The tool builders who buy our wafer robot (two arms, rotation and lift) keep asking for a controller to go with it. They want one box that drives its four stepper motors, sits in the base of the tool below the wafers, and takes orders from the host by RS-232 or parallel lines. A technician teaches the stations with our hand-held teaching box. Figure on 500 a year, and aim for €450 each in parts and labour. We assemble and test here. Around us we have the usual machinists, moulders, casters, extruders, sheet shops and board houses, plus the catalogues.

The surroundings are fixed. The motors are two-phase, 2 A rms a phase. Supply is 24 V DC ±10%, up to 16 A, on three M4 fork lugs 8 mm wide, one of them earth. The cables end in ribbon-contact plugs with latch ears: 36 ways for the motors, 24 for sensors and valves, 50 for the host. The 50-way takes about 80 N to push home. RS-232 is a D-sub 9, the teaching box a D-sub 15. M4 screws come up through the base on 260 x 56 mm. The bay takes 340 mm wide, 135 high and 145 deep with cables off. Keep it under 2 kg so one hand can lift it out. Room air is 0 to 40 °C, and IP20 will do. Don't use the base as a heat sink, because the robot's accuracy hangs on it. Any air you blow out must leave by one face, so we can lead it away from the wafers. The outside gets wiped with alcohol and mustn't shed.

The host or the technician must be able to cut motor power whatever the software is doing, without the robot dropping its wafer. A host may run a dozen of these, so each needs an address set by hand. I want position and fault codes readable on the box, and the main fuse changed without opening it.

# The design

**What the brief comes down to**

- Current: 2 A rms is 2.8 A peak in each of eight phases. The inlet must carry 16 A.
- Heat: I allow 2 W for each driver and about 15 W for the whole box, an estimate to be tested. It must go into air, not into the base.
- Force: 80 N on the 50-way socket is the largest handling load.
- Stopping: motor power needs its own switched rail. Logic and vacuum valves must be fed ahead of the switch.

**Where the heat goes decides the layout**

| Choice | Taken | Rejected | Why it loses |
|---|---|---|---|
| Cooling | One 80 mm fan, blowing out | Closed box without a fan | At the bay's full size it has 0.18 m² of skin, leaving out the face on the base. 15 W / (6 W/m²K x 0.18) = 14 K on the skin and roughly twice that inside, so boards sit in 68 °C air |
| Driver position | Upright on the fan panel | Flat on the floor | Their heat would go into the base |
| Case | Bent aluminium | Die casting | A tool at, say, €40 000 is €27 a box over three years, before any metal |
| Case metal | Aluminium, 0.63 kg | Steel, a third thinner | 0.6 kg more takes the box to about 2.05 kg |

The case is 300 x 110 x 120 mm, in three sheets. A chassis joins floor and connector wall, a fan panel closes the other long side, and an inverted U covers both. Air enters through 27 slots in the left end, crosses the drivers and leaves by the fan. The fan sucks on the box, so every other gap draws inward and only one face exhausts.

The slots are 22 x 4 mm, 2280 mm² in all. I expect about 24 m³/h through them, to be tested. 15 W / (1.2 x 1005 x 0.0067) warms that air by 2 K.

**Four drivers on three brackets**

Four equal boards, 46 x 58 mm, keep one board design for every axis. Each stands 5 mm off a 3 mm aluminium bracket, with a soft pad squeezed from 6 to 5 mm between them. The pad costs 2 W x 0.005 / (3 x 0.000468) = 7 K.

The two arm drivers share the last bracket, back to back, which saves a bracket and its screws. Their chips will run hottest, at an estimated 80 °C in 40 °C air. The panel has holes for a fourth bracket at the same 33.3 mm pitch, so the pair can be separated, with a changed loom, if the test says so.

The fan's frame ends 23.9 mm above the power board, which leaves that height for relays and plugs.

**A wall that takes the plugs' push**

Each ribbon socket is screwed to the wall by two M3 screws, so plugging does not rely on solder joints. The 50-way socket puts 40 N on each screw. With the wall held at floor and top lip, the bending moment is 38.4 N x 24.4 mm = 0.94 N·m. Counting 30 of the 34 mm of sheet left between the three sockets' cut-outs, 1.5 mm thick, that gives 83 MPa, about half of what 5052-H32 bears before it yields.

The three ribbon sockets differ in ways, so no cable fits the wrong one. Wire bails hold the plugs' ears. The motor socket has solder cups and sits beside the processor board, so motor current never crosses that board.

Eight red digits show behind a smoked window. It is of polyester (PET), because alcohol can craze acrylic: the cut edges are behind the wall, but the face is exposed. A sixteen-place switch sets the address.

**Power in, and power off**

Current passes a barrier terminal and a panel fuse holder, both rated 30 A, on 4 mm² wire. The 20 A fuse runs at 80% of its rating at 16 A and opens at 27 A, before the parts around it are overloaded. Its cap is outside the wall.

Two stop relays in series feed the drivers. Each coil is in its own loop through the host's contact and the teaching box, so opening either loop cuts the motors without the processor. Processor, sensors and valves branch off ahead of the relays. The lift must not sink with the wafer either: the brake has its own 24 V line, which must branch off behind the relays, so that a stop sets the brake. That branch is still to be worked out. A shorting plug closes the loops when the teaching box is off.

The processor board has no links in place of the host's contacts, because a link left in would leave the host's stop dead. For our own test, a test plug in the 50-way socket closes the loops. It has to come out before the host's cable can go in, and it stays at our bench. A host on RS-232 must wire its stop to that socket too, or the motors stay off.

**Pieces and how they are made at 500 a year**

| Piece | Material | Process | What it asks of the shape |
|---|---|---|---|
| Chassis, fan panel | 5052-H32, 1.5 mm | Laser, brake, drill, brush, anodise | Bend radius 1.5; 2 mm relief slots beside side lips; holes 7 mm from a bent edge drilled afterwards |
| Cover | 5052-H32, 1.2 mm | Laser, brake, brush, anodise | 0.25 mm play a side, 5.2 mm holes for M4 |
| Driver bracket (3) | 5052-H32, 3 mm | Laser, brake, tumble | Radius 4; left bare to pass heat |
| Thermal pad (4) | Filled silicone | Steel-rule die | Plain outline |
| Display filter | Smoked red polyester (PET), 1.5 mm | Laser | 3.5 mm lap for tape |
| Boards (6) | FR4 | Board house | Clear rings round screws |

Anodising leaves no paint to chip, but it insulates, so the earth path from the stud to each sheet is to be tested. Fan, wire guard, sockets, terminal, fuse holder, switch, clips and fasteners are catalogue parts. Threads in the sheets come on clinched nuts, standoffs and studs, because 1.5 mm holds only two turns of M4.

**Building it from the open side**

1. Press nuts, studs and standoffs into the sheets. Tape in the filter.
2. Screw the board sockets to the wall, set the processor board on their pins, screw it down, then solder the pins. The wall places the sockets, so the joints are not strained.
3. Fit terminal, fuse holder, earth lead, power board, motor socket and the wiring between them while the chassis is open.
4. Build fan, brackets and drivers onto the panel as one unit, with the drivers' signal loom tied to the brackets.
5. Screw the panel on with two screws and join its six plugs from above.
6. Test with a robot, the teaching box and the test plug, then unplug the box and pull that plug. Fit the cover with ten screws, then the shorting plug.

**Check against the brief**

| Target | Verdict |
|---|---|
| 340 x 135 x 145 mm | Met: 304.8 x 122.4 over screw heads, about 127 deep from guard to bails |
| Under 2 kg | About 1.45 kg estimated; to be weighed |
| 260 x 56 mounting, M4 | Met |
| Ribbon plugs 36, 24, 50; D-sub 9 and 15 | Met |
| 8 mm fork lugs | 8.1 mm between barriers, so only 0.1 mm to spare; to be tested with the cables' own lugs |
| 80 N push | 83 MPa worked out in the wall; the path through cover and floor to be tested |
| 2 A rms a phase; 24 V ±10%; 16 A | Terminal and fuse holder rated 30 A; fuse and boards to be tested |
| 0 to 40 °C | To be tested, shared bracket first; a stopped fan still goes unnoticed |
| IP20 | Met: nothing of 12.5 mm may enter, and the widest gaps are 5.9 mm in the guard, 4 mm in the slots, 4.3 mm in the spare bracket's holes, 8.1 mm at the terminals |
| Base not a heat sink | Drivers hang on the panel; floor temperature to be tested |
| Exhaust by one face | Met |
| Alcohol, no shedding | Metal met; the PET filter and other plastics to be tested |
| Stop without software, wafer held | Not met: a welded relay goes unnoticed, and the brake's branch is still to be worked out; the rest to be tested, and not certified to a safety level |
| A dozen addresses | Met: 16 |
| Codes readable on the box | Met: eight digits |
| Fuse from outside | Met |
| 500 a year | Met: no piece needs a moulding or casting tool |
| €450 | Not costed; parts and labour must be priced before release. Bent sheet, one driver design and the shared bracket serve it |

One trade-off I accept: eight cover screws are in the ends, with about 18 mm to the bay's walls, so the box comes out before it is opened.

The fan wears, and that I don't accept yet. It has only two supply leads, so it can stop unnoticed and leave the drivers uncooled. Before release it needs an alarm lead, or the drivers a temperature sensor that shuts them down.

**A stop that can fail unseen**

The stop relays wear, and the first to weld shut goes unnoticed. If the second welds too, the stop is dead. They must have force-guided contacts that keep motor power off after a weld. Two things are to be worked out: that circuit, and a relay that fits the power board and carries the drivers' 16 - 1.1 = 14.9 A and the brake's 0.3 A.

The model that follows does not have this change yet. It holds up release, because it protects people.

design.py (build123d, millimetres) builds the pieces and their assembly, and ends with product, the parts list, where each made piece names the folder of its shop programs. Its other words: bodies: what moves as one, the first standing still; joins: how the copies of a body hold; joints: a tree, each at 0 in the pose drawn; after: joints that move first; holds_by: the pair that keeps a setting, or hand, or load; flexible: thin and springy; order: each copy with the way it comes from, and how far; show: about six seconds of the product at work; slack: loose by nature, but captive; yearly: how many are made in a year; spec: the ratings, loads, sizes and flows of such a product; harnesses: wires and cables with their ends, holds and runs, cut to length. Part 1 of 2:

FILE: design.py
"""Four-axis stepper controller for a wafer robot. The fan panel faces -y, the connector wall +y."""
import math

from build123d import *


# Ratings
VOLTS, SUPPLY_AMPS, PHASE_AMPS = 24, 16, 2
FEED_AMPS = {"+24V_CPU": 0.4, "+24V_ROBOT": 0.4, "+24V_BRAKE": 0.3}
DRIVER_AMPS = (SUPPLY_AMPS - sum(FEED_AMPS.values())) / 4

# The inner plugs' lines, from pin 1
DRIVE = ["+24V", "A+", "A-", "B-", "B+", "GND"]
PULSES = ["READY", "REST", "DIR", "ENABLE", "STEP", "COM"]
CONTROL = ["+24V_CPU", "GND", "+24V_ROBOT", "COIL1", "LOOP1", "COIL2", "LOOP2", "0V_ROBOT", "+24V_BRAKE"]
AXES = (1, 2, 3, 4)
AXIS_LINES = [{"ENABLE": net, "COM": "GND"}.get(net, f"{net}{axis}") for axis in AXES for net in PULSES]

# Case
WIDTH, DEPTH, HEIGHT = 300, 110, 120
T, BEND_R = 1.5, 1.5  # chassis and fan panel
COVER_T, COVER_EDGE, COVER_CORNER = 1.2, 3, 2  # corner radius
COVER_HOLE, COVER_PLAY = 5.2, 0.25  # room for the bends' scatter; the side screws draw the play shut
TOP = HEIGHT - COVER_T
SIDE = WIDTH / 2 - COVER_T - COVER_PLAY
PANEL_W = 295
PANEL_Y, WALL_Y = -DEPTH / 2 + 0.5, DEPTH / 2 - 3.5  # outer faces
LIP, LIP_HOLE = 15, 7
LOW_X = (-76, 76)
TOP_Y = (PANEL_Y + LIP_HOLE, WALL_Y - LIP_HOLE)
SIDE_LIP, SIDE_HOLE = 20, 12  # on the floor and the wall
FLOOR_LIP_L, WALL_LIP_L, WALL_LIP_Z = 58, 76, 73
FLOOR_LIP_Y = (-18, 10)  # uneven, so that the cover goes on one way round only
PANEL_LIP, TAB_W, TAB_L, CORNER_Z = 22, 16, 24, 103  # tabs tie the panel's upper corners to the cover
TAB_Y = PANEL_LIP - TAB_W / 2
RELIEF_W, RELIEF_X = 2, SIDE - T - BEND_R - 0.5
MOUNTS = [(x, y) for x in (-130, 130) for y in (-28, 28)]
VENT_L, VENT_W, VENT_FIRST, VENT_PITCH, VENT_Z = 22, 4, -36, 8, (32, 58, 84)
VENTS = [(VENT_FIRST + k * VENT_PITCH, z) for k in range(9) for z in VENT_Z]
M3_CLEAR, M4_CLEAR, M3_CLINCH, M4_CLINCH = 3.4, 4.3, 4.2, 5.4
HEAD_D, HEAD_H, WASHER_T = 8, 2.4, 0.9

# Fan: 80 mm frame, holes on the standard 71.5 square
FAN_X, FAN_Z = 76, 73.5
FAN_S, FAN_T, FAN_P, FAN_BORE, FAN_HUB, FAN_FLANGE, FAN_BLADES = 80, 25, 71.5, 76, 35, 4, 7
STRUT_W, STRUT_T, STRUT_OFF = 5, 3, 8
LEAD_D, LEAD_OUT, LEAD_ANGLE = 1.6, 41.5, 225
FAN_HOLES = [(FAN_X + i * FAN_P / 2, FAN_Z + k * FAN_P / 2) for i in (-1, 1) for k in (-1, 1)]

# Finger guard
WIRE, RINGS, RING_FIRST, RING_STEP, WELD_SET = 1.6, 5, 16, 15, 0.3
GUARD_RISE, WIRE_R, VEE_R, EYE_R, EYE_ANGLE = 3, 2.4, 6, 3.1, 300
RING_Z = GUARD_RISE - WIRE / 2 + WELD_SET

# Drivers
BAY_FIRST, BAY_PITCH, BAY_Z, BAY_ROWS = -130, 33.3, 69.5, 59
BAY_X = [BAY_FIRST + BAY_PITCH * k for k in range(4)]
FITTED_X = [BAY_X[k] for k in (0, 1, 3)]  # the third bay is empty
ROW_Z = (BAY_Z - BAY_ROWS / 2, BAY_Z + BAY_ROWS / 2)
BOARD_T, CORNER_R = 1.6, 1
BRACKET_T, BRACKET_R, BRACKET_L, BRACKET_D, FOOT_TOE, FOOT_HEEL = 3, 4, 84, 60, 9, 16
NOTCH_Y, NOTCH_Z, NOTCH_R = 16, 12, 4  # the web is cut down, for fingers at the plug and for the draught
TIE_L, TIE_W, TIE_Y, TIE_EDGE = 8, 3, 26, 5  # a slot for a cable tie
DRIVER_W, DRIVER_H, DRIVER_Y, DRIVER_Z, DRIVER_POST = 46, 58, 34.5, -8, 8
DRIVER_GAP = DRIVER_POST - BRACKET_T
DRIVER_HOLES = [(19 * k, y + 4 * k) for k in (-1, 1) for y in (-21, 9)]  # staggered, so that two boards go back to back
PAD_L, PAD_W, PAD_T, PAD_AT = 26, 18, 6, (0, 2)  # squeezed to the gap

# Power board
POWER_L, POWER_W, POWER_AT, POWER_POST = 120, 66, (63, -1), 8
POWER_HOLES = [(x, y) for x in (-55, 55) for y in (-28, 28)]
POWER_INLET, POWER_OUTLET, POWER_CONTROL = (-52, 16), (-46, -8), (55.5, 0)

# Connector wall and CPU board; places are (x, z)
CPU_X, CPU_Z, CPU_POST = (-64, 142), (12, 108), 10
CPU_HOLES = [(x, z) for x in (-35, 25, 135) for z in (20, 94)]
CPU_CONTROL, CPU_FAN, CPU_PULSES = (112, 21), (70, 100), (26, 72)
DIAL_AT, DIAL_HOLE, DIAL_H, SWITCH_H, ROTOR_R = (118, 65), 15, 9, 7, 2.25
INDEX = [(DIAL_AT[0] + x, DIAL_AT[1] + z) for x, z in ((0, 11), (1.4, 13.5), (-1.4, 13.5))]
INDEX_DEPTH, INDEX_W = 0.3, 0.15
WINDOW_AT, WINDOW_L, WINDOW_H, FILTER_LAP, FILTER_T = (68.5, 65), 74.5, 15, 3.5, 1.5
DIGIT_PITCH, DIGIT_L, DIGIT_H = 9, 16, 8
DIGITS = [(WINDOW_AT[0] + DIGIT_PITCH * (3.5 - k), WINDOW_AT[1]) for k in range(8)]
LAMPS, LAMP_HOLE = [(134, 46), (134, 36)], 4  # power, alarm
DSUB_AT = {9: (106, 32), 15: (64, 32)}  # host, teaching box
DSUB_PITCH, DSUB_SHELL = {9: 25, 15: 33.3}, {9: 17.7, 15: 24.7}  # IEC 60807, shells E and A
DSUB_CUT_L, DSUB_CUT_W = {9: 19.7, 15: 28}, 11.4  # they pass the plugs' shells
JACK_D, JACK_PITCH, JACK_CLEAR, JACK_H, FLANGE_T = 2.85, 0.635, 3.2, 4.8, 0.8  # 4-40 UNC
CONTACT_PITCH, CONTACT_ROWS, EARS = 2.16, 4.3, {24: 46.8, 36: 59.7, 50: 74.9}  # ribbon-contact sockets, 57 series
RIBBONS = {"Motor": (36, -82, 38), "Parallel": (50, -50, 57), "Sensor": (24, -20, 43)}  # no two alike
BAIL_D, BAIL_W, BAIL_H, BAIL_Z, BAIL_OFF = 0.8, 14, 14.5, 3.5, 6.2
TERMINAL_AT, POLE_PITCH, TERMINAL_W, TERMINAL_H, TERMINAL_BASE = (-107, 70), 9.5, 12.5, 12, 5
SPIGOT_L, SPIGOT_W, TAG_L = 26, 8, 12
TERMINAL_HOLES = [(TERMINAL_AT[0], TERMINAL_AT[1] + k * POLE_PITCH) for k in (-2, 2)]
FUSE_AT, CAP_D, CAP_H, COLLAR_H = (-134.5, 100), 15, 7, 3
FUSE_D, FUSE_L, FUSE_HOLE, FUSE_FLATS, HOLDER_L, CAP_THREAD = 6.3, 32, 12.3, 11.3, 31, 9
FUSE_TAGS = [(0, 0, -HOLDER_L - 4), (0, 5.8, -15)]  # end and side
EARTH_AT, STUD_D, LUG_T = (TERMINAL_AT[0], 14), 4, 0.8

# Cable clips on clinch studs: (bundle, place, turn)
CLIP_W, CLIP_T, CLIP_REACH = 10, 1.2, 8
WALL_CLIPS = {"inlet": (6, (-124, 44), 180), "drive": (11, (-82, 92), 180)}
FLOOR_CLIPS = {"lane": (6, (-50, 28), -90), "outlet": (8, (-38, 0), -90)}

UP = (Align.CENTER, Align.CENTER, Align.MIN)
DOWN = (Align.CENTER, Align.CENTER, Align.MAX)
FLIP = Rot(180, 0, 0)


def span(ways):
    """First to last contact of a ribbon-contact socket."""
    return CONTACT_PITCH * (ways / 2 - 1)


RIBBON_HOLES = [(x, z + k * EARS[ways] / 2) for ways, x, z in RIBBONS.values() for k in (-1, 1)]


def clip_studs(clips):
    return [(Pos(at) * Rot(0, 0, turn) * Pos(d / 2 + CLIP_REACH, 0)).position for d, at, turn in clips.values()]


def folded(t, r, *middle):
    """Section of a sheet of thickness t, bent with inside radius r at the corners of its middle line."""
    with BuildSketch() as section:
        with BuildLine():
            FilletPolyline(*middle, radius=r + t / 2)
        trace(line_width=t)
    return section.sketch


def dee(length, width, radius):
    """Outline of a D-shaped connector shell."""
    with BuildSketch() as outline:
        Trapezoid(length + 2 * radius * (math.tan(math.radians(50)) - 1), width, 80)
        fillet(outline.vertices(), radius)
    return outline.sketch


def wall_openings():
    with BuildSketch() as openings:
        for places, d in ((CPU_HOLES, M4_CLEAR), ([DIAL_AT], DIAL_HOLE), (LAMPS, LAMP_HOLE), (RIBBON_HOLES, M3_CLEAR),
                          (TERMINAL_HOLES, M3_CLINCH), ([EARTH_AT, *clip_studs(WALL_CLIPS)], STUD_D)):
            with Locations(*places):
                Circle(d / 2)
        with Locations(WINDOW_AT):
            Rectangle(WINDOW_L, WINDOW_H)
        for ways, place in DSUB_AT.items():
            with Locations(place):
                add(dee(DSUB_CUT_L[ways], DSUB_CUT_W, 3.4), rotation=180)
                with GridLocations(DSUB_PITCH[ways], 0, 2, 1):
                    Circle(JACK_CLEAR / 2)
        for ways, x, z in RIBBONS.values():
            with Locations((x, z)):
                RectangleRounded(BAIL_W, span(ways) + 16, 1)
        with Locations(TERMINAL_AT):
            RectangleRounded(SPIGOT_W + 1, SPIGOT_L + 1, 1)
        with BuildSketch(mode=Mode.PRIVATE) as keyed:
            Circle(FUSE_HOLE / 2)
            Rectangle(FUSE_FLATS, FUSE_HOLE, mode=Mode.INTERSECT)
        with Locations(FUSE_AT):
            add(keyed.sketch)
    return openings.sketch


def floor_openings():
    with BuildSketch() as openings:
        with Locations(*MOUNTS):
            Circle(M4_CLINCH / 2)
        with Locations(POWER_AT), Locations(*POWER_HOLES):
            Circle(M3_CLINCH / 2)
        with Locations(*clip_studs(FLOOR_CLIPS)):
            Circle(STUD_D / 2)
    return openings.sketch


def panel_openings():
    with BuildSketch() as openings:
        with Locations((FAN_X, FAN_Z)):
            Circle(FAN_BORE / 2)
        with Locations(*FAN_HOLES, *[(x, z) for x in BAY_X for z in ROW_Z], *[(x, LIP_HOLE) for x in LOW_X]):
            Circle(M4_CLEAR / 2)
    return openings.sketch


def channel(length, lip):
    """A strip across the case, on z = 0, with a lip folded up at each end."""
    side = SIDE - T / 2
    with BuildPart() as strip:
        with BuildSketch(Plane.XZ):
            add(folded(T, BEND_R, (-side, lip), (-side, T / 2), (side, T / 2), (side, lip)))
        extrude(amount=length / 2, both=True)
    return strip.part


def reliefs(length):
    """The slots on both sides of a channel's lips."""
    with BuildSketch() as slots:
        with GridLocations(WIDTH, length + RELIEF_W, 2, 2):
            SlotCenterToCenter(WIDTH - 2 * RELIEF_X, RELIEF_W)
    return slots.sketch


def make_chassis():
    back, front = PANEL_Y + 1.5 * T, WALL_Y - T / 2
    with BuildPart() as chassis:
        with BuildSketch(Plane.YZ):
            add(folded(T, BEND_R, (back, LIP), (back, T / 2), (front, T / 2), (front, TOP - T / 2), (WALL_Y - LIP, TOP - T / 2)))
        extrude(amount=PANEL_W / 2, both=True)
        for place, length in ((Pos(), FLOOR_LIP_L), (on_wall(0, WALL_LIP_Z) * FLIP, WALL_LIP_L)):
            with Locations(place):
                Box(WIDTH, length, T, align=UP, mode=Mode.SUBTRACT)
                add(channel(length, SIDE_LIP))
            with BuildSketch(place):
                add(reliefs(length))
            extrude(amount=T, mode=Mode.SUBTRACT)
        with BuildSketch(Plane.XZ.offset(-WALL_Y)):
            add(wall_openings())
        extrude(amount=T, mode=Mode.SUBTRACT)
        with BuildSketch(Plane.XZ.offset(-WALL_Y)):  # the dial's solid index is engraved in outline
            mark = Polygon(*INDEX, align=None, mode=Mode.PRIVATE)
            offset(mark, INDEX_W / 2, mode=Mode.ADD)
            offset(mark, -INDEX_W / 2, mode=Mode.SUBTRACT)
        extrude(amount=INDEX_DEPTH, mode=Mode.SUBTRACT)
        extrude(floor_openings(), T, mode=Mode.SUBTRACT)
        with Locations(*LIP_NUTS):
            Hole(M4_CLINCH / 2, T)
    return chassis.part


def make_fan_panel():
    tabs = Pos(0, TAB_Y, TOP) * FLIP
    with BuildPart() as panel:
        with BuildSketch(Plane.YZ):
            add(folded(T, BEND_R, (T / 2, 0), (T / 2, TOP - T / 2), (PANEL_LIP - TAB_W, TOP - T / 2)))
        extrude(amount=PANEL_W / 2, both=True)
        add(tabs * channel(TAB_W, TAB_L))
        with BuildSketch(tabs):
            add(reliefs(TAB_W))
        extrude(amount=T, mode=Mode.SUBTRACT)
        with BuildSketch(Plane.XZ):
            add(panel_openings())
        extrude(amount=-T, mode=Mode.SUBTRACT)
        with Locations(*PANEL_SEATS):
            Hole(M4_CLINCH / 2, T)
    return panel.part


def make_cover():
    side, top = (WIDTH - COVER_T) / 2, HEIGHT - COVER_T / 2
    with BuildPart() as cover:
        with BuildSketch(Plane.XZ):
            add(folded(COVER_T, COVER_T, (-side, COVER_EDGE), (-side, top), (side, top), (side, COVER_EDGE)))
        extrude(amount=DEPTH / 2, both=True)
        fillet(cover.edges().filter_by(Axis.X).group_by(Axis.Z)[0], COVER_CORNER)
        with Locations(*COVER_SCREWS):
            Hole(COVER_HOLE / 2, COVER_T)
        with BuildSketch(Plane.YZ.offset(-WIDTH / 2)):  # intake
            with Locations(*VENTS):
                SlotOverall(VENT_L, VENT_W, rotation=90)
        extrude(amount=COVER_T, mode=Mode.SUBTRACT)
    return cover.part


def web_openings():
    with BuildSketch() as openings:
        with Locations((DRIVER_Y, DRIVER_Z)), Locations(*[(k * x, y) for x, y in DRIVER_HOLES for k in (-1, 1)]):  # a set for each face
            Circle(M3_CLINCH / 2)
        with Locations((TIE_Y, TIE_EDGE - BRACKET_L / 2)):
            SlotOverall(TIE_L, TIE_W)
        with Locations((NOTCH_Y, NOTCH_Z)):
            RectangleRounded(BRACKET_D, BRACKET_L, NOTCH_R, align=Align.MIN)
    return openings.sketch


def make_driver_bracket():
    web = FOOT_HEEL - BRACKET_T / 2
    with BuildPart() as bracket:
        with BuildSketch():
            add(folded(BRACKET_T, BRACKET_R, (-FOOT_TOE, BRACKET_T / 2), (web, BRACKET_T / 2), (web, BRACKET_D)))
        extrude(amount=BRACKET_L / 2, both=True)
        with BuildSketch(Plane.XZ):
            with GridLocations(0, BAY_ROWS, 1, 2):
                Circle(M4_CLINCH / 2)
        extrude(amount=-BRACKET_T, mode=Mode.SUBTRACT)
        with BuildSketch(Plane.YZ.offset(FOOT_HEEL)):
            add(web_openings())
        extrude(amount=-BRACKET_T, mode=Mode.SUBTRACT)
    return bracket.part


def plate(length, width, t, holes=(), d=0, middle=(0, 0)):
    with BuildPart() as flat:
        with BuildSketch():
            with Locations(middle):
                RectangleRounded(length, width, CORNER_R)
            for place in holes:
                with Locations(place):
                    Circle(d / 2, mode=Mode.SUBTRACT)
        extrude(amount=t)
    return flat.part


def make_display_filter():
    return plate(WINDOW_L + 2 * FILTER_LAP, WINDOW_H + 2 * FILTER_LAP, FILTER_T)


def make_thermal_pad():
    return plate(PAD_L, PAD_W, PAD_T)


def make_driver_board():
    return plate(DRIVER_W, DRIVER_H, BOARD_T, DRIVER_HOLES, 3.2)


def make_power_board():
    return plate(POWER_L, POWER_W, BOARD_T, POWER_HOLES, 3.2)


def make_cpu_board():
    return plate(CPU_X[1] - CPU_X[0], CPU_Z[1] - CPU_Z[0], BOARD_T, CPU_HOLES, M4_CLEAR, (sum(CPU_X) / 2, sum(CPU_Z) / 2))


# Bought parts: outer shapes only, without solder pins, contact springs or the fan's motor

def make_fan_frame():
    with BuildPart() as frame:
        with BuildSketch(Plane.XY, Plane.XY.offset(FAN_T - FAN_FLANGE)):
            RectangleRounded(FAN_S, FAN_S, 4)
        extrude(amount=FAN_FLANGE)
        with BuildSketch():  # duct, and ribs that carry the screws' load
            Circle(FAN_S / 2 - 0.2)
            for angle in (45, 135):
                SlotCenterToCenter(FAN_P * math.sqrt(2), 8, rotation=angle)
        extrude(amount=FAN_T)
        Hole(FAN_BORE / 2)
        with GridLocations(FAN_P, FAN_P, 2, 2):
            Hole(M4_CLEAR / 2)
        with BuildSketch():  # motor base and struts
            Circle(FAN_HUB / 2)
            with PolarLocations(0, 4, LEAD_ANGLE), Locations((FAN_S / 4, STRUT_OFF)):
                Rectangle(FAN_S / 2, STRUT_W)
        extrude(amount=STRUT_T)
        with Locations(Rot(0, 0, LEAD_ANGLE)):  # the leads' channel and notches
            for start, depth in ((12, LEAD_D + 0.2), (FAN_S / 2 - 0.5, FAN_T)):
                with Locations((start, STRUT_OFF)):
                    Box(FAN_S, 2 * LEAD_D + 0.2, depth, align=(Align.MIN, Align.CENTER, Align.MIN), mode=Mode.SUBTRACT)
    return frame.part


def make_fan_rotor():
    low, high, tip = STRUT_T + 0.4, FAN_T - 0.5, FAN_BORE / 2 - 1
    with BuildPart() as blade:
        for r, lean in ((FAN_HUB / 2 - 4, 46), (tip + 2, 26)):
            c, s = math.cos(math.radians(lean)), math.sin(math.radians(lean))
            half = 0.45 * (high - low) / s
            with BuildSketch(Plane((r, 0, (low + high) / 2), (0, c, s), (1, 0, 0))):
                with BuildLine():
                    ThreePointArc((-half, 0), (0, half * 0.14 + 1), (half, 0))
                    ThreePointArc((half, 0), (0, half * 0.14), (-half, 0))
                make_face()
        loft()
        Cylinder(tip, FAN_T, align=UP, mode=Mode.INTERSECT)
    with BuildPart() as rotor:
        with Locations((0, 0, low)):
            Cylinder(FAN_HUB / 2, high - low, align=UP)
        fillet(rotor.edges().group_by(Axis.Z)[-1], 0.8)
        with PolarLocations(0, FAN_BLADES):
            add(blade.part)
    return rotor.part


def make_fan_lead():
    z = LEAD_D / 2 + 0.2
    with BuildPart() as lead:
        with BuildLine():
            FilletPolyline((12, 0, z), (LEAD_OUT, 0, z), (LEAD_OUT, 0, FAN_T), radius=2)
        with BuildSketch(Plane((12, 0, z), z_dir=(1, 0, 0))):
            Circle(LEAD_D / 2)
        sweep()
    return lead.part


def make_finger_guard():
    neck = math.degrees(math.acos(WIRE_R / (WIRE_R + EYE_R)))
    eye = FAN_P / math.sqrt(2)
    root = eye - (WIRE_R + EYE_R) * math.sin(math.radians(neck))
    foot = root - WIRE_R / 2
    with BuildPart() as arm:
        with BuildLine() as path:
            add(Pos(VEE_R, VEE_R, GUARD_RISE) * CenterArc((0, 0), VEE_R, 225, 45, mode=Mode.PRIVATE))
            FilletPolyline((VEE_R, 0, GUARD_RISE), (foot - GUARD_RISE, 0, GUARD_RISE), (foot, 0), (root, 0), radius=WIRE_R)
            bend = JernArc((root, 0), (1, 0), WIRE_R, neck)
            JernArc(bend @ 1, bend % 1, EYE_R, -EYE_ANGLE)
        with BuildSketch(path.wire() ^ 0):
            Circle(WIRE / 2)
        sweep()
        mirror(about=Plane((0, 0, 0), z_dir=(1, -1, 0)))
    with BuildPart() as guard:
        with Locations((0, 0, WIRE / 2)), PolarLocations(0, 2, -45):
            add(arm.part)
        with Locations((0, 0, RING_Z)):
            for k in range(RINGS):
                Torus((RING_FIRST + k * RING_STEP) / 2, WIRE / 2)
    return guard.part


def make_cable_clip(d):
    reach = d / 2 + CLIP_REACH
    with BuildPart() as clip:
        with BuildSketch(Plane.XZ):
            Rectangle(reach + CLIP_W / 2, 2 * CLIP_T, align=Align.MIN)
            with Locations((0, d / 2 + CLIP_T)):
                Circle(d / 2 + CLIP_T)
                Circle(d / 2, mode=Mode.SUBTRACT)
        extrude(amount=CLIP_W / 2, both=True)
        fillet(clip.edges().filter_by(Axis.Z).group_by(Axis.X)[-1], 4)
        with Locations((reach, 0)):
            Hole(M4_CLEAR / 2)
    return clip.part


def cross(width, depth):
    """A cross recess below z = 0."""
    with BuildPart() as recess:
        for plane in (Plane.XZ, Plane.YZ):
            with BuildSketch(plane):
                Polygon((-width / 2, 0), (-width / 6, -depth), (width / 6, -depth), (width / 2, 0), align=None)
            extrude(amount=width / 10, both=True)
    return recess.part


def make_truss_screw(length):
    with BuildPart() as screw:
        with BuildSketch(Plane.XZ):
            with BuildLine():
                Polyline((0, HEAD_H), (0, -length), (1.6, -length), (2, 0.4 - length), (2, 0), (HEAD_D / 2, 0), (HEAD_D / 2, 0.5))
                TangentArc((0, HEAD_H), (HEAD_D / 2, 0.5), tangent=(1, 0))
            make_face()
        revolve(axis=Axis.Z)
        with Locations((0, 0, HEAD_H)):
            add(cross(4.6, 2.2), mode=Mode.SUBTRACT)
    return screw.part


def make_pan_screw(length, d=3):
    with BuildPart() as screw:
        Cylinder(2.8, 2.4, align=UP)
        fillet(screw.edges().sort_by(Axis.Z)[-1], 1.2)
        Cylinder(d / 2, length, align=DOWN)
        with Locations((0, 0, 2.4)):
            add(cross(3, 1.6), mode=Mode.SUBTRACT)
    return screw.part


def make_hexagon(flats, height, thread):
    with BuildPart() as nut:
        with BuildSketch():
            RegularPolygon(flats / 2, 6, major_radius=False, rotation=30)
            Circle(thread / 2, mode=Mode.SUBTRACT)
        extrude(amount=height)
    return nut.part


def make_jack_screw():
    with BuildPart() as jack:
        add(make_hexagon(4.75, JACK_H, JACK_D))
        with Locations((0, 0, 0.8)):
            Cylinder(JACK_D / 2, 6.8, align=DOWN)
    return jack.part


def make_spring_washer():
    with BuildPart() as washer:
        Cylinder(3.8, WASHER_T, align=UP)
        Hole(2.05)
        with Locations(Location((3, 0, WASHER_T / 2), (30, 0, 0))):
            Box(3, 0.3, 3, mode=Mode.SUBTRACT)
    return washer.part


def make_clinch_nut(thread, shank, d, height):
    with BuildPart() as nut:
        Cylinder(d / 2, height, align=UP)
        Cylinder(shank / 2, 0.9, align=DOWN)
        Hole(thread / 2)
    return nut.part


def make_clinch_standoff(length):
    with BuildPart() as standoff:
        Cylinder(M3_CLINCH / 2, length, align=UP)
        Hole(1.5)
    return standoff.part


def make_rod(d, length):
    with BuildPart() as rod:
        Cylinder(d / 2, length, align=UP)
        chamfer(rod.edges().sort_by(Axis.Z)[-1], 0.4)
    return rod.part


def socket_body(pitch, thread, length, width, back):
    """Flange under z = 0 with two threaded bushes, and the insulator behind it."""
    with BuildPart() as body:
        with BuildSketch():
            RectangleRounded(pitch + 6, width, 1.5)
        extrude(amount=-FLANGE_T)
        Box(length, width - 4, back, align=DOWN)
        with GridLocations(pitch, 0, 2, 1):
            Cylinder(2.8, 5, align=DOWN)
            Hole(thread / 2)
    return body.part


def make_ribbon_socket(ways, cups=0):
    with BuildPart() as socket:
        add(socket_body(EARS[ways], 3, span(ways) + 7, 15, CPU_POST - cups))
        extrude(dee(span(ways) + 9, 12, 2.5), 7.5)
        with Locations((0, 0, 1)):
            Box(span(ways) + 3, 4.2, 7, align=UP, mode=Mode.SUBTRACT)
        with GridLocations(span(ways) + 2 * BAIL_OFF, 0, 2, 1):  # the bails' eyes
            Box(2.4, 3.4, BAIL_Z + 1.3, align=UP)
            with Locations(Location((0, 0, BAIL_Z), (90, 0, 0))):
                Hole(BAIL_D / 2 + 0.05, 2)
        if cups:
            with Locations((0, 0, -CPU_POST)), GridLocations(CONTACT_PITCH, CONTACT_ROWS, ways // 2, 2):
                Box(1.3, 1.3, cups, align=UP)
    return socket.part


def make_dsub(ways, pins):
    contacts = [((k - (ways - 1) / 2) * 2.77 / 2, 1.42 if k % 2 else -1.42, 0.5) for k in range(ways)]
    with BuildPart() as dsub:
        add(socket_body(DSUB_PITCH[ways], JACK_D, DSUB_SHELL[ways], 12.5, CPU_POST))
        extrude(dee(DSUB_SHELL[ways], 9.1 if pins else 7.9, 2.6), 6)
        if pins:
            extrude(Pos(0, 0, 0.5) * dee(DSUB_SHELL[ways] - 0.8, 8.3, 2.2), 6, mode=Mode.SUBTRACT)
        with Locations(*contacts):
            Cylinder(0.5, 5.5, align=UP, mode=Mode.ADD if pins else Mode.SUBTRACT)
    return dsub.part


def make_shorting_plug():
    """Closes both channels of the stop loop while the teaching box is off"""
    with BuildPart() as plug:
        with BuildSketch():
            RectangleRounded(DSUB_PITCH[15] + 6, 12.5, 1.5)
            with GridLocations(DSUB_PITCH[15], 0, 2, 1):
                Circle(JACK_CLEAR / 2, mode=Mode.SUBTRACT)
        extrude(amount=FLANGE_T)
        extrude(dee(DSUB_SHELL[15] + 1.4, 9.3, 3.3), -5.9)
        extrude(dee(DSUB_SHELL[15] + 0.4, 8.3, 2.8), -5.9, mode=Mode.SUBTRACT)
        extrude(dee(DSUB_SHELL[15] + 2, 11, 3), 10)
        fillet(plug.edges().group_by(Axis.Z)[-1], 1)
    return plug.part


def make_bail():
    half = [(0.5, 0), (2.6, 0), (2.6, 2.6), (BAIL_W / 2, BAIL_H / 2)]
    with BuildPart() as bail:
        with BuildLine(Plane.YZ):
            FilletPolyline(*half, (0, BAIL_H), *[(-y, z) for y, z in half[::-1]], radius=[0.8, 2, 2, 2, 2, 2, 0.8])
        with BuildSketch(Plane.XZ.offset(-0.5)):
            Circle(BAIL_D / 2)
        sweep()
    return bail.part


def make_barrier_block():
    with BuildPart() as block:
        Box(5 * POLE_PITCH, TERMINAL_W, TERMINAL_BASE, align=UP)
        with GridLocations(POLE_PITCH, 0, 6, 1):
            Box(1.4, TERMINAL_W, TERMINAL_H, align=UP)
        fillet(block.edges().filter_by(Axis.X).group_by(Axis.Z)[-1], 0.6)
        with Locations((0, 0, TERMINAL_H - 2.2)), GridLocations(0, TERMINAL_W, 1, 2):  # the lid's beads press into these notches
            Box(6 * POLE_PITCH, 0.5, 0.5, rotation=(45, 0, 0), mode=Mode.SUBTRACT)
        with Locations((2.5 * POLE_PITCH + 1.4, 0)):  # the lid stands on this end stop
            Box(1.4, TERMINAL_W, TERMINAL_H + 1, align=UP)
        Box(SPIGOT_L, SPIGOT_W, 5, align=DOWN)
        with GridLocations(POLE_PITCH, 0, 3, 1):
            Box(4, 0.8, 2 * TAG_L, mode=Mode.SUBTRACT)
        with GridLocations(4 * POLE_PITCH, 0, 2, 1):
            Hole(M3_CLEAR / 2)
    return block.part


def make_barrier_pole():
    with BuildPart() as pole:
        Box(4, 0.8, TERMINAL_BASE + TAG_L, align=DOWN)
        Box(7.6, 8, 1, align=UP)
        Cylinder(3.4, 3.6, align=UP)
        fillet(pole.edges().sort_by(Axis.Z)[-1], 1.2)
        with Locations((0, 0, 3.6)):
            add(cross(4, 2), mode=Mode.SUBTRACT)
    return pole.part


def make_barrier_lid():
    y = TERMINAL_W / 2
    with BuildPart() as lid:
        with BuildSketch(Plane.YZ) as section:
            Polygon((0, 0), (y, 0), (y, -1.7), (y - 0.5, -2.2), (y + 0.3, -3), (y + 0.9, -3), (y + 0.9, 0.9), (0, 0.9), align=None)
            fillet(section.vertices().group_by(Axis.Y)[-1].sort_by(Axis.X)[-1], 1)
            mirror(about=Plane.YZ)
        extrude(amount=2.5 * POLE_PITCH + 0.7, both=True)
    return lid.part


def make_fuse_holder():
    with BuildPart() as holder:
        Cylinder(6, 9, align=DOWN)
        Box(FUSE_FLATS - 0.2, 12, 9, align=DOWN, mode=Mode.INTERSECT)
        Cylinder(5, HOLDER_L, align=DOWN)
        Cylinder(CAP_D / 2, COLLAR_H, align=UP)
        with Locations(*FUSE_TAGS):
            Box(4, 1.8, 6, align=(Align.CENTER, Align.MAX, Align.MIN))
        with Locations((0, 0, COLLAR_H)):
            CounterBoreHole(FUSE_D / 2 + 0.1, CAP_THREAD / 2, 7, FUSE_L)
    return holder.part


def make_holder_nut():
    with BuildPart() as nut:
        with BuildSketch(Plane.XZ):
            Polygon((6.2, 0), (8.12, 0), (8.12, 1.27), (6.86, 2), (6.2, 2), (6, 1.8), (6, 0.2), align=None)
        revolve(axis=Axis.Z)
        with BuildSketch():
            RegularPolygon(7, 6, major_radius=False)
        extrude(amount=2, mode=Mode.INTERSECT)
    return nut.part


def make_fuse_cap():
    with BuildPart() as cap:
        Cylinder(CAP_D / 2, CAP_H, align=UP)
        fillet(cap.edges().sort_by(Axis.Z)[-1], 0.6)
        Cylinder(CAP_THREAD / 2, 6, align=DOWN)
        Cylinder(FUSE_D / 2, 6, align=DOWN, mode=Mode.SUBTRACT)
        with Locations((0, 0, CAP_H)):
            add(cross(7, 2.5), mode=Mode.SUBTRACT)
    return cap.part


def make_switch_body():
    with BuildPart() as body:
        Box(10, 10, SWITCH_H, align=UP)
        with Locations((0, 0, SWITCH_H)):
            Hole(ROTOR_R + 0.05, 4)
    return body.part


def make_switch_rotor():
    with BuildPart() as rotor:
        with Locations((0, 0, DIAL_H)):
            Cylinder(ROTOR_R, DIAL_H + 4, align=DOWN)
            Box(0.8, 5, 2, mode=Mode.SUBTRACT)
    return rotor.part


def make_switch_dial():
    with BuildPart() as dial:
        with BuildSketch(Plane.XZ):
            Polygon((ROTOR_R, 0.5), (6.8, 0.5), (6.8, 2.5), (5.3, 4), (5, DIAL_H), (ROTOR_R, DIAL_H), align=None)
        revolve(axis=Axis.Z)
        with Locations((0, 0, DIAL_H)), PolarLocations(3.9, 16):
            Box(1.3, 0.3, 0.4, mode=Mode.SUBTRACT)
    return dial.part


def make_digit_segments():
    with BuildPart() as segments:
        with BuildSketch(Plane.XY.offset(DIGIT_H)):
            for y in (-3.5, 0, 3.5):
                with Locations((y * math.tan(math.radians(10)), y)):
                    SlotOverall(2.8, 0.7)
            for y in (-1.75, 1.75):
                with Locations((y * math.tan(math.radians(10)), y)), GridLocations(3.6, 0, 2, 1):
                    SlotOverall(2.9, 0.7, rotation=80)
        extrude(amount=-0.5)
    return segments.part


def make_digit():
    with BuildPart() as digit:
        Box(DIGIT_PITCH - 0.2, DIGIT_L, DIGIT_H, align=UP)
        add(make_digit_segments(), mode=Mode.SUBTRACT)
    return digit.part


def make_lamp():
    with BuildPart() as lamp:
        Cylinder(1.5, CPU_POST + T + 1.5, align=UP)
        fillet(lamp.edges().sort_by(Axis.Z)[-1], 1.4)
        Cylinder(2.2, CPU_POST - 1, align=UP)
    return lamp.part


# Places

def on_panel(x, z, out=0, spin=0):
    """On the fan panel's outer face, z outward."""
    return Location((x, PANEL_Y - out, z), (90, 0, spin))


def on_wall(x, z, out=0, spin=0):
    """On the connector wall's outer face, z outward."""
    return Location((x, WALL_Y + out, z), (-90, 0, spin))


def on_sides(holes, out):
    """On the outer faces of the left lips, then the right, z outward."""
    return [Location((k * (SIDE + out), y, z), (0, 90 * k, 0)) for k in (-1, 1) for y, z in holes]

CPU_FACE = -T - CPU_POST
LOW_SCREWS = [on_panel(x, LIP_HOLE) for x in LOW_X]
BAY_SCREWS = [on_panel(x, z) for x in FITTED_X for z in ROW_Z]
TAB_HOLES = [(PANEL_Y + TAB_Y, CORNER_Z)]
LIP_HOLES = [*[(y, SIDE_HOLE) for y in FLOOR_LIP_Y], (WALL_Y - SIDE_HOLE, CORNER_Z)]
COVER_SCREWS = [Pos(0, y, HEIGHT) for y in TOP_Y] + on_sides(TAB_HOLES + LIP_HOLES, COVER_PLAY + COVER_T)
PANEL_NUTS = [place * FLIP for place in (Pos(0, TOP_Y[0], TOP - T), *on_sides(TAB_HOLES, -T))]
LIP_NUTS = [place * FLIP for place in (Pos(0, TOP_Y[1], TOP - T), *on_sides(LIP_HOLES, -T), *[on_panel(x, LIP_HOLE, -2 * T) for x in LOW_X])]
CHASSIS_NUTS = LIP_NUTS + [Pos(x, y, T) for x, y in MOUNTS]
PANEL_SEATS = [Pos(0, -PANEL_Y) * place for place in PANEL_NUTS]
FAN = on_panel(FAN_X, FAN_Z, -T) * FLIP
FAN_LEADS = [FAN * Rot(0, 0, LEAD_ANGLE) * Pos(0, STRUT_OFF + k * LEAD_D / 2) for k in (1, -1)]
BRACKETS = [Pos(x, PANEL_Y + T, BAY_Z) for x in FITTED_X]
# Lift, rotation and first arm; the second arm's driver is on the back of the last bracket
DRIVERS = [place * Location((FOOT_HEEL - DRIVER_POST, DRIVER_Y, DRIVER_Z), (90, -90, 0)) for place in BRACKETS]
DRIVERS += [BRACKETS[-1] * Location((FOOT_HEEL + DRIVER_GAP, DRIVER_Y, DRIVER_Z), (90, 90, 0))]
DRIVER_POSTS = [place * Pos(*hole) for place in DRIVERS for hole in DRIVER_HOLES]
POWER = Pos(*POWER_AT, POWER_POST)
SOCKETS = {name: on_wall(x, z, -T, 90) for name, (ways, x, z) in RIBBONS.items()}
BAILS = [SOCKETS[name] * Rot(0, 0, end) * Pos(span(ways) / 2 + BAIL_OFF, 0, BAIL_Z) for name, (ways, x, z) in RIBBONS.items() for end in (0, 180)]
JACKS = [on_wall(x + k * DSUB_PITCH[ways] / 2, z) for ways, (x, z) in DSUB_AT.items() for k in (-1, 1)]
TERMINAL = on_wall(*TERMINAL_AT, 0, 90)
POLES = [TERMINAL * Pos(k * POLE_PITCH, 0) for k in (-1, 0, 1)]  # +24 V, 0 V, earth
FUSE = on_wall(*FUSE_AT)
EARTH = on_wall(*EARTH_AT) * FLIP
DIAL = on_wall(*DIAL_AT, CPU_FACE + SWITCH_H)
BARRIER_NUTS = [on_wall(x, z, -T) * FLIP for x, z in TERMINAL_HOLES]
SHORTING = on_wall(*DSUB_AT[15], JACK_H)
CLIPS = {name: (d, face * Pos(at) * Rot(0, 0, turn)) for face, clips in ((on_wall(0, 0, -T) * FLIP, WALL_CLIPS), (Pos(0, 0, T), FLOOR_CLIPS))
         for name, (d, at, turn) in clips.items()}
CLIP_STUDS = [place * Pos(d / 2 + CLIP_REACH, 0) for d, place in CLIPS.values()]

if __name__ == "__main__":
    screw_6, screw_8, screw_35 = (make_truss_screw(length) for length in (6, 8, 35))
    pan_6, pan_10, jack = make_pan_screw(6), make_pan_screw(10), make_jack_screw()
    clinch_3, clinch_4 = make_clinch_nut(3, M3_CLINCH, 6.3, 1.5), make_clinch_nut(4, M4_CLINCH, 7.9, 2)
    nut, washer, cpu_post = make_hexagon(7, 3.2, 4), make_spring_washer(), make_hexagon(7, CPU_POST, 4)
    driver_post, power_post = make_clinch_standoff(DRIVER_POST), make_clinch_standoff(POWER_POST)
    bracket, driver, pad = make_driver_bracket(), make_driver_board(), make_thermal_pad()
    stud, small_clip, plug_screw = make_rod(STUD_D, 10), make_cable_clip(CLIPS["inlet"][0]), make_pan_screw(4, JACK_D)
    bail, pole, digit, segments = make_bail(), make_barrier_pole(), make_digit(), make_digit_segments()
    assembly = Compound(children=[
        Pos() * make_chassis(),  # Chassis-1
        Pos(0, PANEL_Y) * make_fan_panel(),  # Fan panel-1
        Pos() * make_cover(),  # Cover-1
        *[place * clinch_4 for place in PANEL_NUTS + CHASSIS_NUTS],  # Clinch nut
        *[place * Pos(0, 0, -T - BRACKET_T) * FLIP * clinch_4 for place in BAY_SCREWS],  # Clinch nut
        *[place * screw_6 for place in COVER_SCREWS],  # Cover screw
        *[place * screw_8 for place in LOW_SCREWS + BAY_SCREWS],  # Case screw
        FAN * make_fan_frame(),  # Fan frame-1
        FAN * make_fan_rotor(),  # Fan rotor-1
        FAN_LEADS[0] * make_fan_lead(),  # Red fan lead-1
        FAN_LEADS[1] * make_fan_lead(),  # Black fan lead-1
        on_panel(FAN_X, FAN_Z) * make_finger_guard(),  # Finger guard-1
        *[on_panel(x, z, WIRE) * screw_35 for x, z in FAN_HOLES],  # Fan screw
        *[on_panel(x, z, -T - FAN_T) * FLIP * washer for x, z in FAN_HOLES],  # Spring washer
        *[on_panel(x, z, -T - FAN_T - WASHER_T) * FLIP * nut for x, z in FAN_HOLES],  # Nut
        *[place * bracket for place in BRACKETS],  # Driver bracket
        *[place * driver for place in DRIVERS],  # Driver board
        *[place * Pos(*PAD_AT, -DRIVER_GAP) * pad for place in DRIVERS],  # Thermal pad
        *[place * Pos(0, 0, -DRIVER_POST) * driver_post for place in DRIVER_POSTS],  # Driver standoff
        *[place * Pos(0, 0, BOARD_T) * pan_6 for place in DRIVER_POSTS],  # Pan screw
        POWER * make_power_board(),  # Power board-1
        *[POWER * Pos(x, y, -POWER_POST) * power_post for x, y in POWER_HOLES],  # Power standoff
        *[POWER * Pos(x, y, BOARD_T) * pan_6 for x, y in POWER_HOLES],  # Pan screw
        on_wall(0, 0, CPU_FACE) * FLIP * make_cpu_board(),  # CPU board-1
        *[on_wall(x, z, CPU_FACE) * cpu_post for x, z in CPU_HOLES],  # CPU standoff
        *[on_wall(x, z) * screw_6 for x, z in CPU_HOLES],  # Standoff screw
        *[on_wall(x, z, CPU_FACE - BOARD_T) * FLIP * screw_6 for x, z in CPU_HOLES],  # Standoff screw
        on_wall(*WINDOW_AT, -T - FILTER_T) * make_display_filter(),  # Display filter-1
        *[on_wall(x, z, CPU_FACE) * digit for x, z in DIGITS],  # Digit
        *[on_wall(x, z, CPU_FACE) * segments for x, z in DIGITS],  # LED segments
        on_wall(*DIAL_AT, CPU_FACE) * make_switch_body(),  # Code switch-1
        DIAL * make_switch_rotor(),  # Switch rotor-1
        DIAL * make_switch_dial(),  # Switch dial-1
        on_wall(*LAMPS[0], CPU_FACE) * make_lamp(),  # Power LED-1
        on_wall(*LAMPS[1], CPU_FACE) * make_lamp(),  # Alarm LED-1
        on_wall(*DSUB_AT[9], -T) * make_dsub(9, pins=True),  # Host socket-1
        on_wall(*DSUB_AT[15], -T) * make_dsub(15, pins=False),  # Teaching socket-1
        *[place * jack for place in JACKS],  # Jack screw
        SHORTING * make_shorting_plug(),  # Shorting plug-1
        *[place * Pos(0, 0, JACK_H + FLANGE_T) * plug_screw for place in JACKS[2:]],  # Plug screw
        SOCKETS["Motor"] * make_ribbon_socket(36, cups=4),  # Motor socket-1
        SOCKETS["Parallel"] * make_ribbon_socket(50),  # Parallel socket-1
        SOCKETS["Sensor"] * make_ribbon_socket(24),  # Sensor socket-1
        *[place * bail for place in BAILS[:2]],  # Motor bail
        *[place * bail for place in BAILS[2:4]],  # Parallel bail
        *[place * bail for place in BAILS[4:]],  # Sensor bail
        *[on_wall(x, z) * pan_6 for x, z in RIBBON_HOLES],  # Pan screw
        TERMINAL * make_barrier_block(),  # Barrier block-1
        *[place * Pos(0, 0, TERMINAL_BASE) * pole for place in POLES],  # Barrier pole
        TERMINAL * Pos(0, 0, TERMINAL_H) * make_barrier_lid(),  # Barrier lid-1
        *[on_wall(x, z, TERMINAL_BASE) * pan_10 for x, z in TERMINAL_HOLES],  # Barrier screw
        *[place * clinch_3 for place in BARRIER_NUTS],  # Barrier nut
        FUSE * make_fuse_holder(),  # Fuse holder-1
        FUSE * Pos(0, 0, -T) * FLIP * make_holder_nut(),  # Holder nut-1
        FUSE * Pos(0, 0, COLLAR_H) * FLIP * make_rod(FUSE_D, FUSE_L),  # Fuse-1
        FUSE * Pos(0, 0, COLLAR_H) * make_fuse_cap(),  # Fuse cap-1
        EARTH * stud,  # Earth stud-1
        EARTH * Pos(0, 0, T + LUG_T) * washer,  # Spring washer-5
        EARTH * Pos(0, 0, T + LUG_T + WASHER_T) * nut,  # Nut-5
        *[place * Pos(0, 0, -T) * stud for place in CLIP_STUDS],  # Clip stud
        *[CLIPS[name][1] * small_clip for name in ("inlet", "lane")],  # Supply clip
        CLIPS["outlet"][1] * make_cable_clip(CLIPS["outlet"][0]),  # Outlet clip-1
        CLIPS["drive"][1] * make_cable_clip(CLIPS["drive"][0]),  # Drive clip-1
        *[place * Pos(0, 0, 2 * CLIP_T) * nut for place in CLIP_STUDS],  # Clip nut
    ])


def copies(name, first, last):
    return [f"{name}-{k}" for k in range(first, last + 1)]


def made(folder, material, finish):
    return {"folder": folder, "material": material, "finish": finish}


def unit(name, material, finish, grams, *threads):
    return {"bought": name, "material": material, "finish": finish, "grams": grams, "threads": list(threads)}


def thread(male, d, pitch, z0, z1, x=0):
    return {"male": male, "d": d, "pitch": pitch, "from": [x, 0, z0], "to": [x, 0, z1]}


def truss(length):
    return unit(f"truss head machine screw M4x{length}, 8 mm head, cross recess", "stainless steel", "polished stainless steel",
                0.6 + 0.08 * length, thread(True, 4, 0.7, 0, -length))


def put(names, way, travel=20):
    return {"put": [names] if isinstance(names, str) else names, "from": way, "travel": travel}


def lowered(*names):
    """Lowered into the open chassis, and pushed against the connector wall."""
    return {"put": list(names), "path": [[0, -40, 0], [0, 0, HEIGHT]]}


def point(place, *local):
    return list((place * Pos(*local)).position)


ALUMINIUM, BRUSHED = "aluminium 5052-H32", "brushed aluminium"
FAN_UNIT = "axial fan 80 x 80 x 25, ribbed frame, 24 V 2.4 W, 64 m3/h"
SWITCH_UNIT = "rotary code switch, 16 detented positions, with dial"
DIGIT_UNIT = "seven-segment LED digit 7.6 mm, red, common cathode, 2 V 0.1 W"
BARRIER_UNIT = "feed-through barrier terminal block, 3 poles, 9.5 pitch, 300 V 30 A"
RIBBON_UNITS = {name: f"ribbon-contact socket, {ways} ways, 5 A, bail lock, {'solder cups' if name == 'Motor' else 'board pins'}"
                for name, (ways, x, z) in RIBBONS.items()}
BAIL_NAMES = [f"{name} bail-{k}" for name in RIBBONS for k in (1, 2)]
CLIP_NAMES = dict(zip(CLIPS, ("Supply clip-1", "Drive clip-1", "Supply clip-2", "Outlet clip-1")))
SOLDERED = [*copies("Digit", 1, 8), "Code switch-1", "Power LED-1", "Alarm LED-1",
            "Host socket-1", "Teaching socket-1", "Parallel socket-1", "Sensor socket-1"]
PX, NX, PY, NY, PZ, NZ = [1, 0, 0], [-1, 0, 0], [0, 1, 0], [0, -1, 0], [0, 0, 1], [0, 0, -1]


def driver_module(n, faces):
    """Bracket n with its clinch parts, and a driver on each of the faces {driver: way}."""
    steps = [{"put": [f"Driver bracket-{n}"]}, put(copies("Clinch nut", 15 + 2 * n, 16 + 2 * n), PY, 65)]
    steps += [put(copies("Driver standoff", 4 * k - 3, 4 * k), [-v for v in way]) for k, way in faces.items()]
    for k, way in faces.items():
        steps += [put(f"Thermal pad-{k}", way, 30), put(f"Driver board-{k}", way, 30), put(copies("Pan screw", 4 * k - 3, 4 * k), way, 30)]
    return {"group": f"driver {n}", "steps": steps}


def plug(board, ref):
    return {"board": board, "ref": ref, "keyed": f"label {board} {ref}"}


def tag(copy, at, out):
    return {"on": copy, "by": "solder", "at": at, "out": out}


def clipped(name):
    d, place = CLIPS[name]
    return {"by": CLIP_NAMES[name], "at": point(place, 0, 0, d / 2 + CLIP_T), "along": list(place.y_axis.direction), "after": CLIP_NAMES[name]}


def sleeved(*via):
    """A run in shrink sleeve, which covers its solder joints and keeps it off cut edges."""
    return {"via": list(via), "cover": "shrink"}


def lead(name, after, start, end, run, wires):
    """A harness of one run, from a to b; its wires (net, size and colour, amps) go pin to pin."""
    return {"name": name, "after": after, "ends": {"a": start, "b": end}, "runs": [run],
            "wires": [[net, f"a.{pin}", f"b.{pin}", *rest] for pin, (net, *rest) in enumerate(wires, 1)]}


def drive_loom():
    """Supply and phases: soldered to every other cup on the bench, and clipped into the open chassis. Its tails are plugged from above."""
    ends, wires = {"power": plug("Power board-1", "J2")}, []
    runs = [["power", 42, "outlet", 110, [-76, 12, 18], [-82, 18, 50], "fork", 23, "drive"]]
    for k, end, row, phases, tail in zip(AXES, (1, -1, -1, 1), (1, 1, -1, -1), (56, 36, 36, 56), (100, 85, 105, 125)):
        cups = point(SOCKETS["Motor"], 4.5 * CONTACT_PITCH * end, CONTACT_ROWS / 2 * row, -CPU_POST)
        ends[f"motor{k}"] = {**tag("Motor socket-1", cups, NY), "row": NZ, "pitch": 2 * CONTACT_PITCH}
        ends[f"driver{k}"] = {**plug(f"Driver board-{k}", "J1"), "after": "Case screw-1"}
        runs += [sleeved(f"motor{k}", phases, "fork"), {"via": ["drive", tail, [-82, 32, 109], point(DRIVERS[k - 1], 0, 48, 7), f"driver{k}"], "cover": "ties"}]
        wires += [[f"+24V_{k}>+24V", f"power.{2 * k - 1}", f"driver{k}.1", "AWG18 red", DRIVER_AMPS],
                  ["GND", f"power.{2 * k}", f"driver{k}.6", "AWG18 black", DRIVER_AMPS],
                  *[[DRIVE[pin], f"motor{k}.{pin}", f"driver{k}.{pin + 1}", f"AWG22 {colour}", PHASE_AMPS]
                    for pin, colour in enumerate(("brown", "orange", "yellow", "blue"), 1)]]
    holds = {"outlet": clipped("outlet"), "drive": clipped("drive"), "fork": {"at": point(CLIPS["drive"][1], 0, 20, 16), "along": [0, 1, 2]}}
    return {"name": "Drive loom", "after": "Motor socket-1", "ends": ends, "holds": holds, "runs": runs, "wires": wires}


def pulse_loom():
    """Plugged into the drivers and tied under the brackets on the bench, away from the phases."""
    holds = {f"tie{n}": {"tie": f"Driver bracket-{n}", "at": point(place, FOOT_HEEL - BRACKET_T / 2, TIE_Y, -BRACKET_L / 2 - drop), "along": NY}
             for n, (place, drop) in enumerate(zip(BRACKETS, (1.9, 1.9, 2.5)), 1)}
    holds |= {f"fork{n}": {"at": point(BRACKETS[n - 1], 2 * FOOT_HEEL, TIE_Y - FOOT_HEEL, -BRACKET_L / 2 - 4), "along": PX} for n in (2, 3)}
    colours = ("white", "grey", "violet", "yellow", "blue", "black")
    return {"name": "Pulse loom", "after": "Case screw-3",
            "ends": {"cpu": {**plug("CPU board-1", "J3"), "after": "Case screw-1"}, **{f"driver{k}": plug(f"Driver board-{k}", "J2") for k in AXES}},
            "holds": holds,
            "runs": [*[[f"driver{k}", 26, f"tie{min(k, 3)}"] for k in AXES],
                     sleeved("tie1", 62, "fork2"), sleeved("tie2", 26, "fork2"), sleeved("tie3", 26, "fork3"),
                     {"via": ["fork2", 68, "fork3", 103, "cpu"], "cover": "ties"}],
            "wires": [[f"{net}>{PULSES[n % 6]}", f"cpu.{n + 1}", f"driver{n // 6 + 1}.{n % 6 + 1}", f"AWG26 {colours[n % 6]}"]
                      for n, net in enumerate(AXIS_LINES)]}


product = {
    "name": "Four-axis wafer robot controller",
    "yearly": 500,
    "pieces": {
        "Chassis": made("chassis", ALUMINIUM, BRUSHED),
        "Fan panel": made("fan_panel", ALUMINIUM, BRUSHED),
        "Cover": made("cover", ALUMINIUM, BRUSHED),
        "Driver bracket": made("driver_bracket", ALUMINIUM, "aluminium"),
        "Display filter": made("display_filter", "PET", "#30140e clear plastic"),
        "Thermal pad": made("thermal_pad", "silicone", "grey rubber"),  # ceramic-filled, 3 W/mK
        "CPU board": made("cpu_board", "FR4", "green plastic"),
        "Driver board": made("driver_board", "FR4", "green plastic"),
        "Power board": made("power_board", "FR4", "green plastic"),
        "Fan frame": unit(FAN_UNIT, "pbt, glass-filled", "black plastic", 50),
        "Fan rotor": unit(FAN_UNIT, "pbt, glass-filled", "black plastic", 35),
        "Red fan lead": unit(FAN_UNIT, "copper wire in pvc", "red plastic", 0.3),
        "Black fan lead": unit(FAN_UNIT, "copper wire in pvc", "black plastic", 0.3),
        "Finger guard": unit("wire finger guard for an 80 mm fan", "steel", "chrome", 17),
        "Digit": unit(DIGIT_UNIT, "epoxy", "black plastic", 0.8),
        "LED segments": unit(DIGIT_UNIT, "epoxy", "red plastic", 0.02),
        "Code switch": unit(SWITCH_UNIT, "PBT", "black plastic", 1),
        "Switch rotor": unit(SWITCH_UNIT, "acetal", "white plastic", 0.3),
        "Switch dial": unit(SWITCH_UNIT, "ABS", "black plastic", 0.7),
        "Power LED": unit("LED lamp 3 mm, green, 2 V 0.04 W, on a 9 mm spacer", "epoxy", "green plastic", 0.3),
        "Alarm LED": unit("LED lamp 3 mm, red, 2 V 0.04 W, on a 9 mm spacer", "epoxy", "red plastic", 0.3),
        **{f"{name} socket": unit(f"D-sub {ways} {kind} connector, straight board pins, 10 high", "steel and PBT", "nickel", ways,
                                  *[thread(False, JACK_D, JACK_PITCH, 0, -5, k * DSUB_PITCH[ways] / 2) for k in (-1, 1)])
           for name, ways, kind in (("Host", 9, "male"), ("Teaching", 15, "female"))},
        "Shorting plug": unit("D-sub 15 male loop-back plug, pins 9-11 and 13-15 linked", "steel and PBT", "nickel", 10),
        "Plug screw": unit("pan head machine screw 4-40 x 4", "steel", "nickel", 0.5, thread(True, JACK_D, JACK_PITCH, 0, -4)),
        **{f"{name} socket": unit(RIBBON_UNITS[name], "steel and PBT", "nickel", 8 + ways / 2,
                                  *[thread(False, 3, 0.5, 0, -5, k * EARS[ways] / 2) for k in (-1, 1)])
           for name, (ways, x, z) in RIBBONS.items()},
        **{f"{name} bail": unit(RIBBON_UNITS[name], "stainless spring steel", "stainless steel", 0.2) for name in RIBBONS},
        "Barrier block": unit(BARRIER_UNIT, "PBT", "black plastic", 8),
        "Barrier pole": unit(BARRIER_UNIT, "brass", "nickel", 2),
        "Barrier lid": {**unit("clip-on lid for a barrier terminal block, 9.5 pitch", "PC", "clear", 1), "flexible": True},
        # Holder, nut and cap are sold together, and listed apart as they go on apart
        "Fuse holder": unit("panel fuse holder 6.3 x 32, 30 A, M12 x 1", "bakelite", "black plastic", 9,
                            thread(True, 12, 1, 0, -9), thread(False, CAP_THREAD, 1, COLLAR_H, COLLAR_H - 7)),
        "Holder nut": unit("thin panel nut M12x1, hexagon 14, 2 thick, brass", "brass", "nickel", 1.1, thread(False, 12, 1, 0, 2)),
        "Fuse cap": unit("screw cap of a panel fuse holder", "bakelite", "black plastic", 2, thread(True, CAP_THREAD, 1, 0, -6)),
        "Fuse": unit("cartridge fuse 6.3 x 32, T 20 A", "ceramic", "white ceramic", 3),  # to UL 248-14: it opens at 27 A
        "Standoff screw": truss(6),
        "Cover screw": truss(6),
        "Case screw": truss(8),
        "Fan screw": truss(35),
        "Pan screw": {"bought": "ISO7045 M3x6"},
        "Barrier screw": {"bought": "ISO7045 M3x10"},
        "Jack screw": unit("hexagon jack screw 4-40 x 6", "brass", "nickel", 0.9,
                           thread(True, JACK_D, JACK_PITCH, 0, -6), thread(False, JACK_D, JACK_PITCH, JACK_H, 0.8)),
        "Nut": {"bought": "ISO4032 M4"},
        "Spring washer": unit("spring lock washer M4, DIN 127 B, 4.1 x 7.6 x 0.9", "zinc steel", "zinc steel", 0.19),
        "Clinch nut": {"bought": "CLINCH M4"},
        "Barrier nut": {"bought": "CLINCH M3"},
        "Driver standoff": {"bought": f"STANDOFF M3x{DRIVER_POST}"},
        "Power standoff": {"bought": f"STANDOFF M3x{POWER_POST}"},
        "CPU standoff": unit("hexagon standoff M4 x 10, female-female, 7 across flats, brass", "brass", "brass", 2.8,
                             thread(False, 4, 0.7, 0, CPU_POST / 2), thread(False, 4, 0.7, CPU_POST, CPU_POST / 2)),
        "Earth stud": {"bought": "STUD M4x10"},
        "Clip stud": {"bought": "STUD M4x10"},
        "Clip nut": {"bought": "ISO4032 M4"},
        **{CLIP_NAMES[name][:-2]: {**unit(f"nylon P-clip {d} mm, {CLIP_W} wide, M4, black", "pa6", "black plastic", d / 10), "flexible": True}
           for name, (d, place) in CLIPS.items()},
    },
    "bodies": {"case": ["Chassis-1"], "impeller": ["Fan rotor-1"], "dial": ["Switch rotor-1", "Switch dial-1"],
               **{f"bail {k}": [name] for k, name in enumerate(BAIL_NAMES, 1)}},
    "joins": [
        # Nuts, standoffs and stud are clinched: the sheet flows into a groove under a knurl or hexagon
        *[[name, "Fan panel-1", "press"] for name in copies("Clinch nut", 1, 3)],
        *[[name, "Chassis-1", "press"] for name in
          [*copies("Clinch nut", 4, 16), *copies("Barrier nut", 1, 2), *copies("Power standoff", 1, 4), *copies("Clip stud", 1, 4), "Earth stud-1"]],
        *[[f"Clinch nut-{17 + k}", f"Driver bracket-{k // 2 + 1}", "press"] for k in range(6)],
        *[[f"Driver standoff-{k + 1}", f"Driver bracket-{min(k // 4 + 1, 3)}", "press"] for k in range(16)],
        *[[name, "CPU board-1", "solder"] for name in SOLDERED],
        *[[f"Thermal pad-{k}", f"Driver bracket-{min(k, 3)}", "glue"] for k in (1, 2, 3, 4)],  # by its own tack
        ["Display filter-1", "Chassis-1", "glue"],  # by transfer tape on its lap
        ["Barrier lid-1", "Barrier block-1", "snap"],
    ],
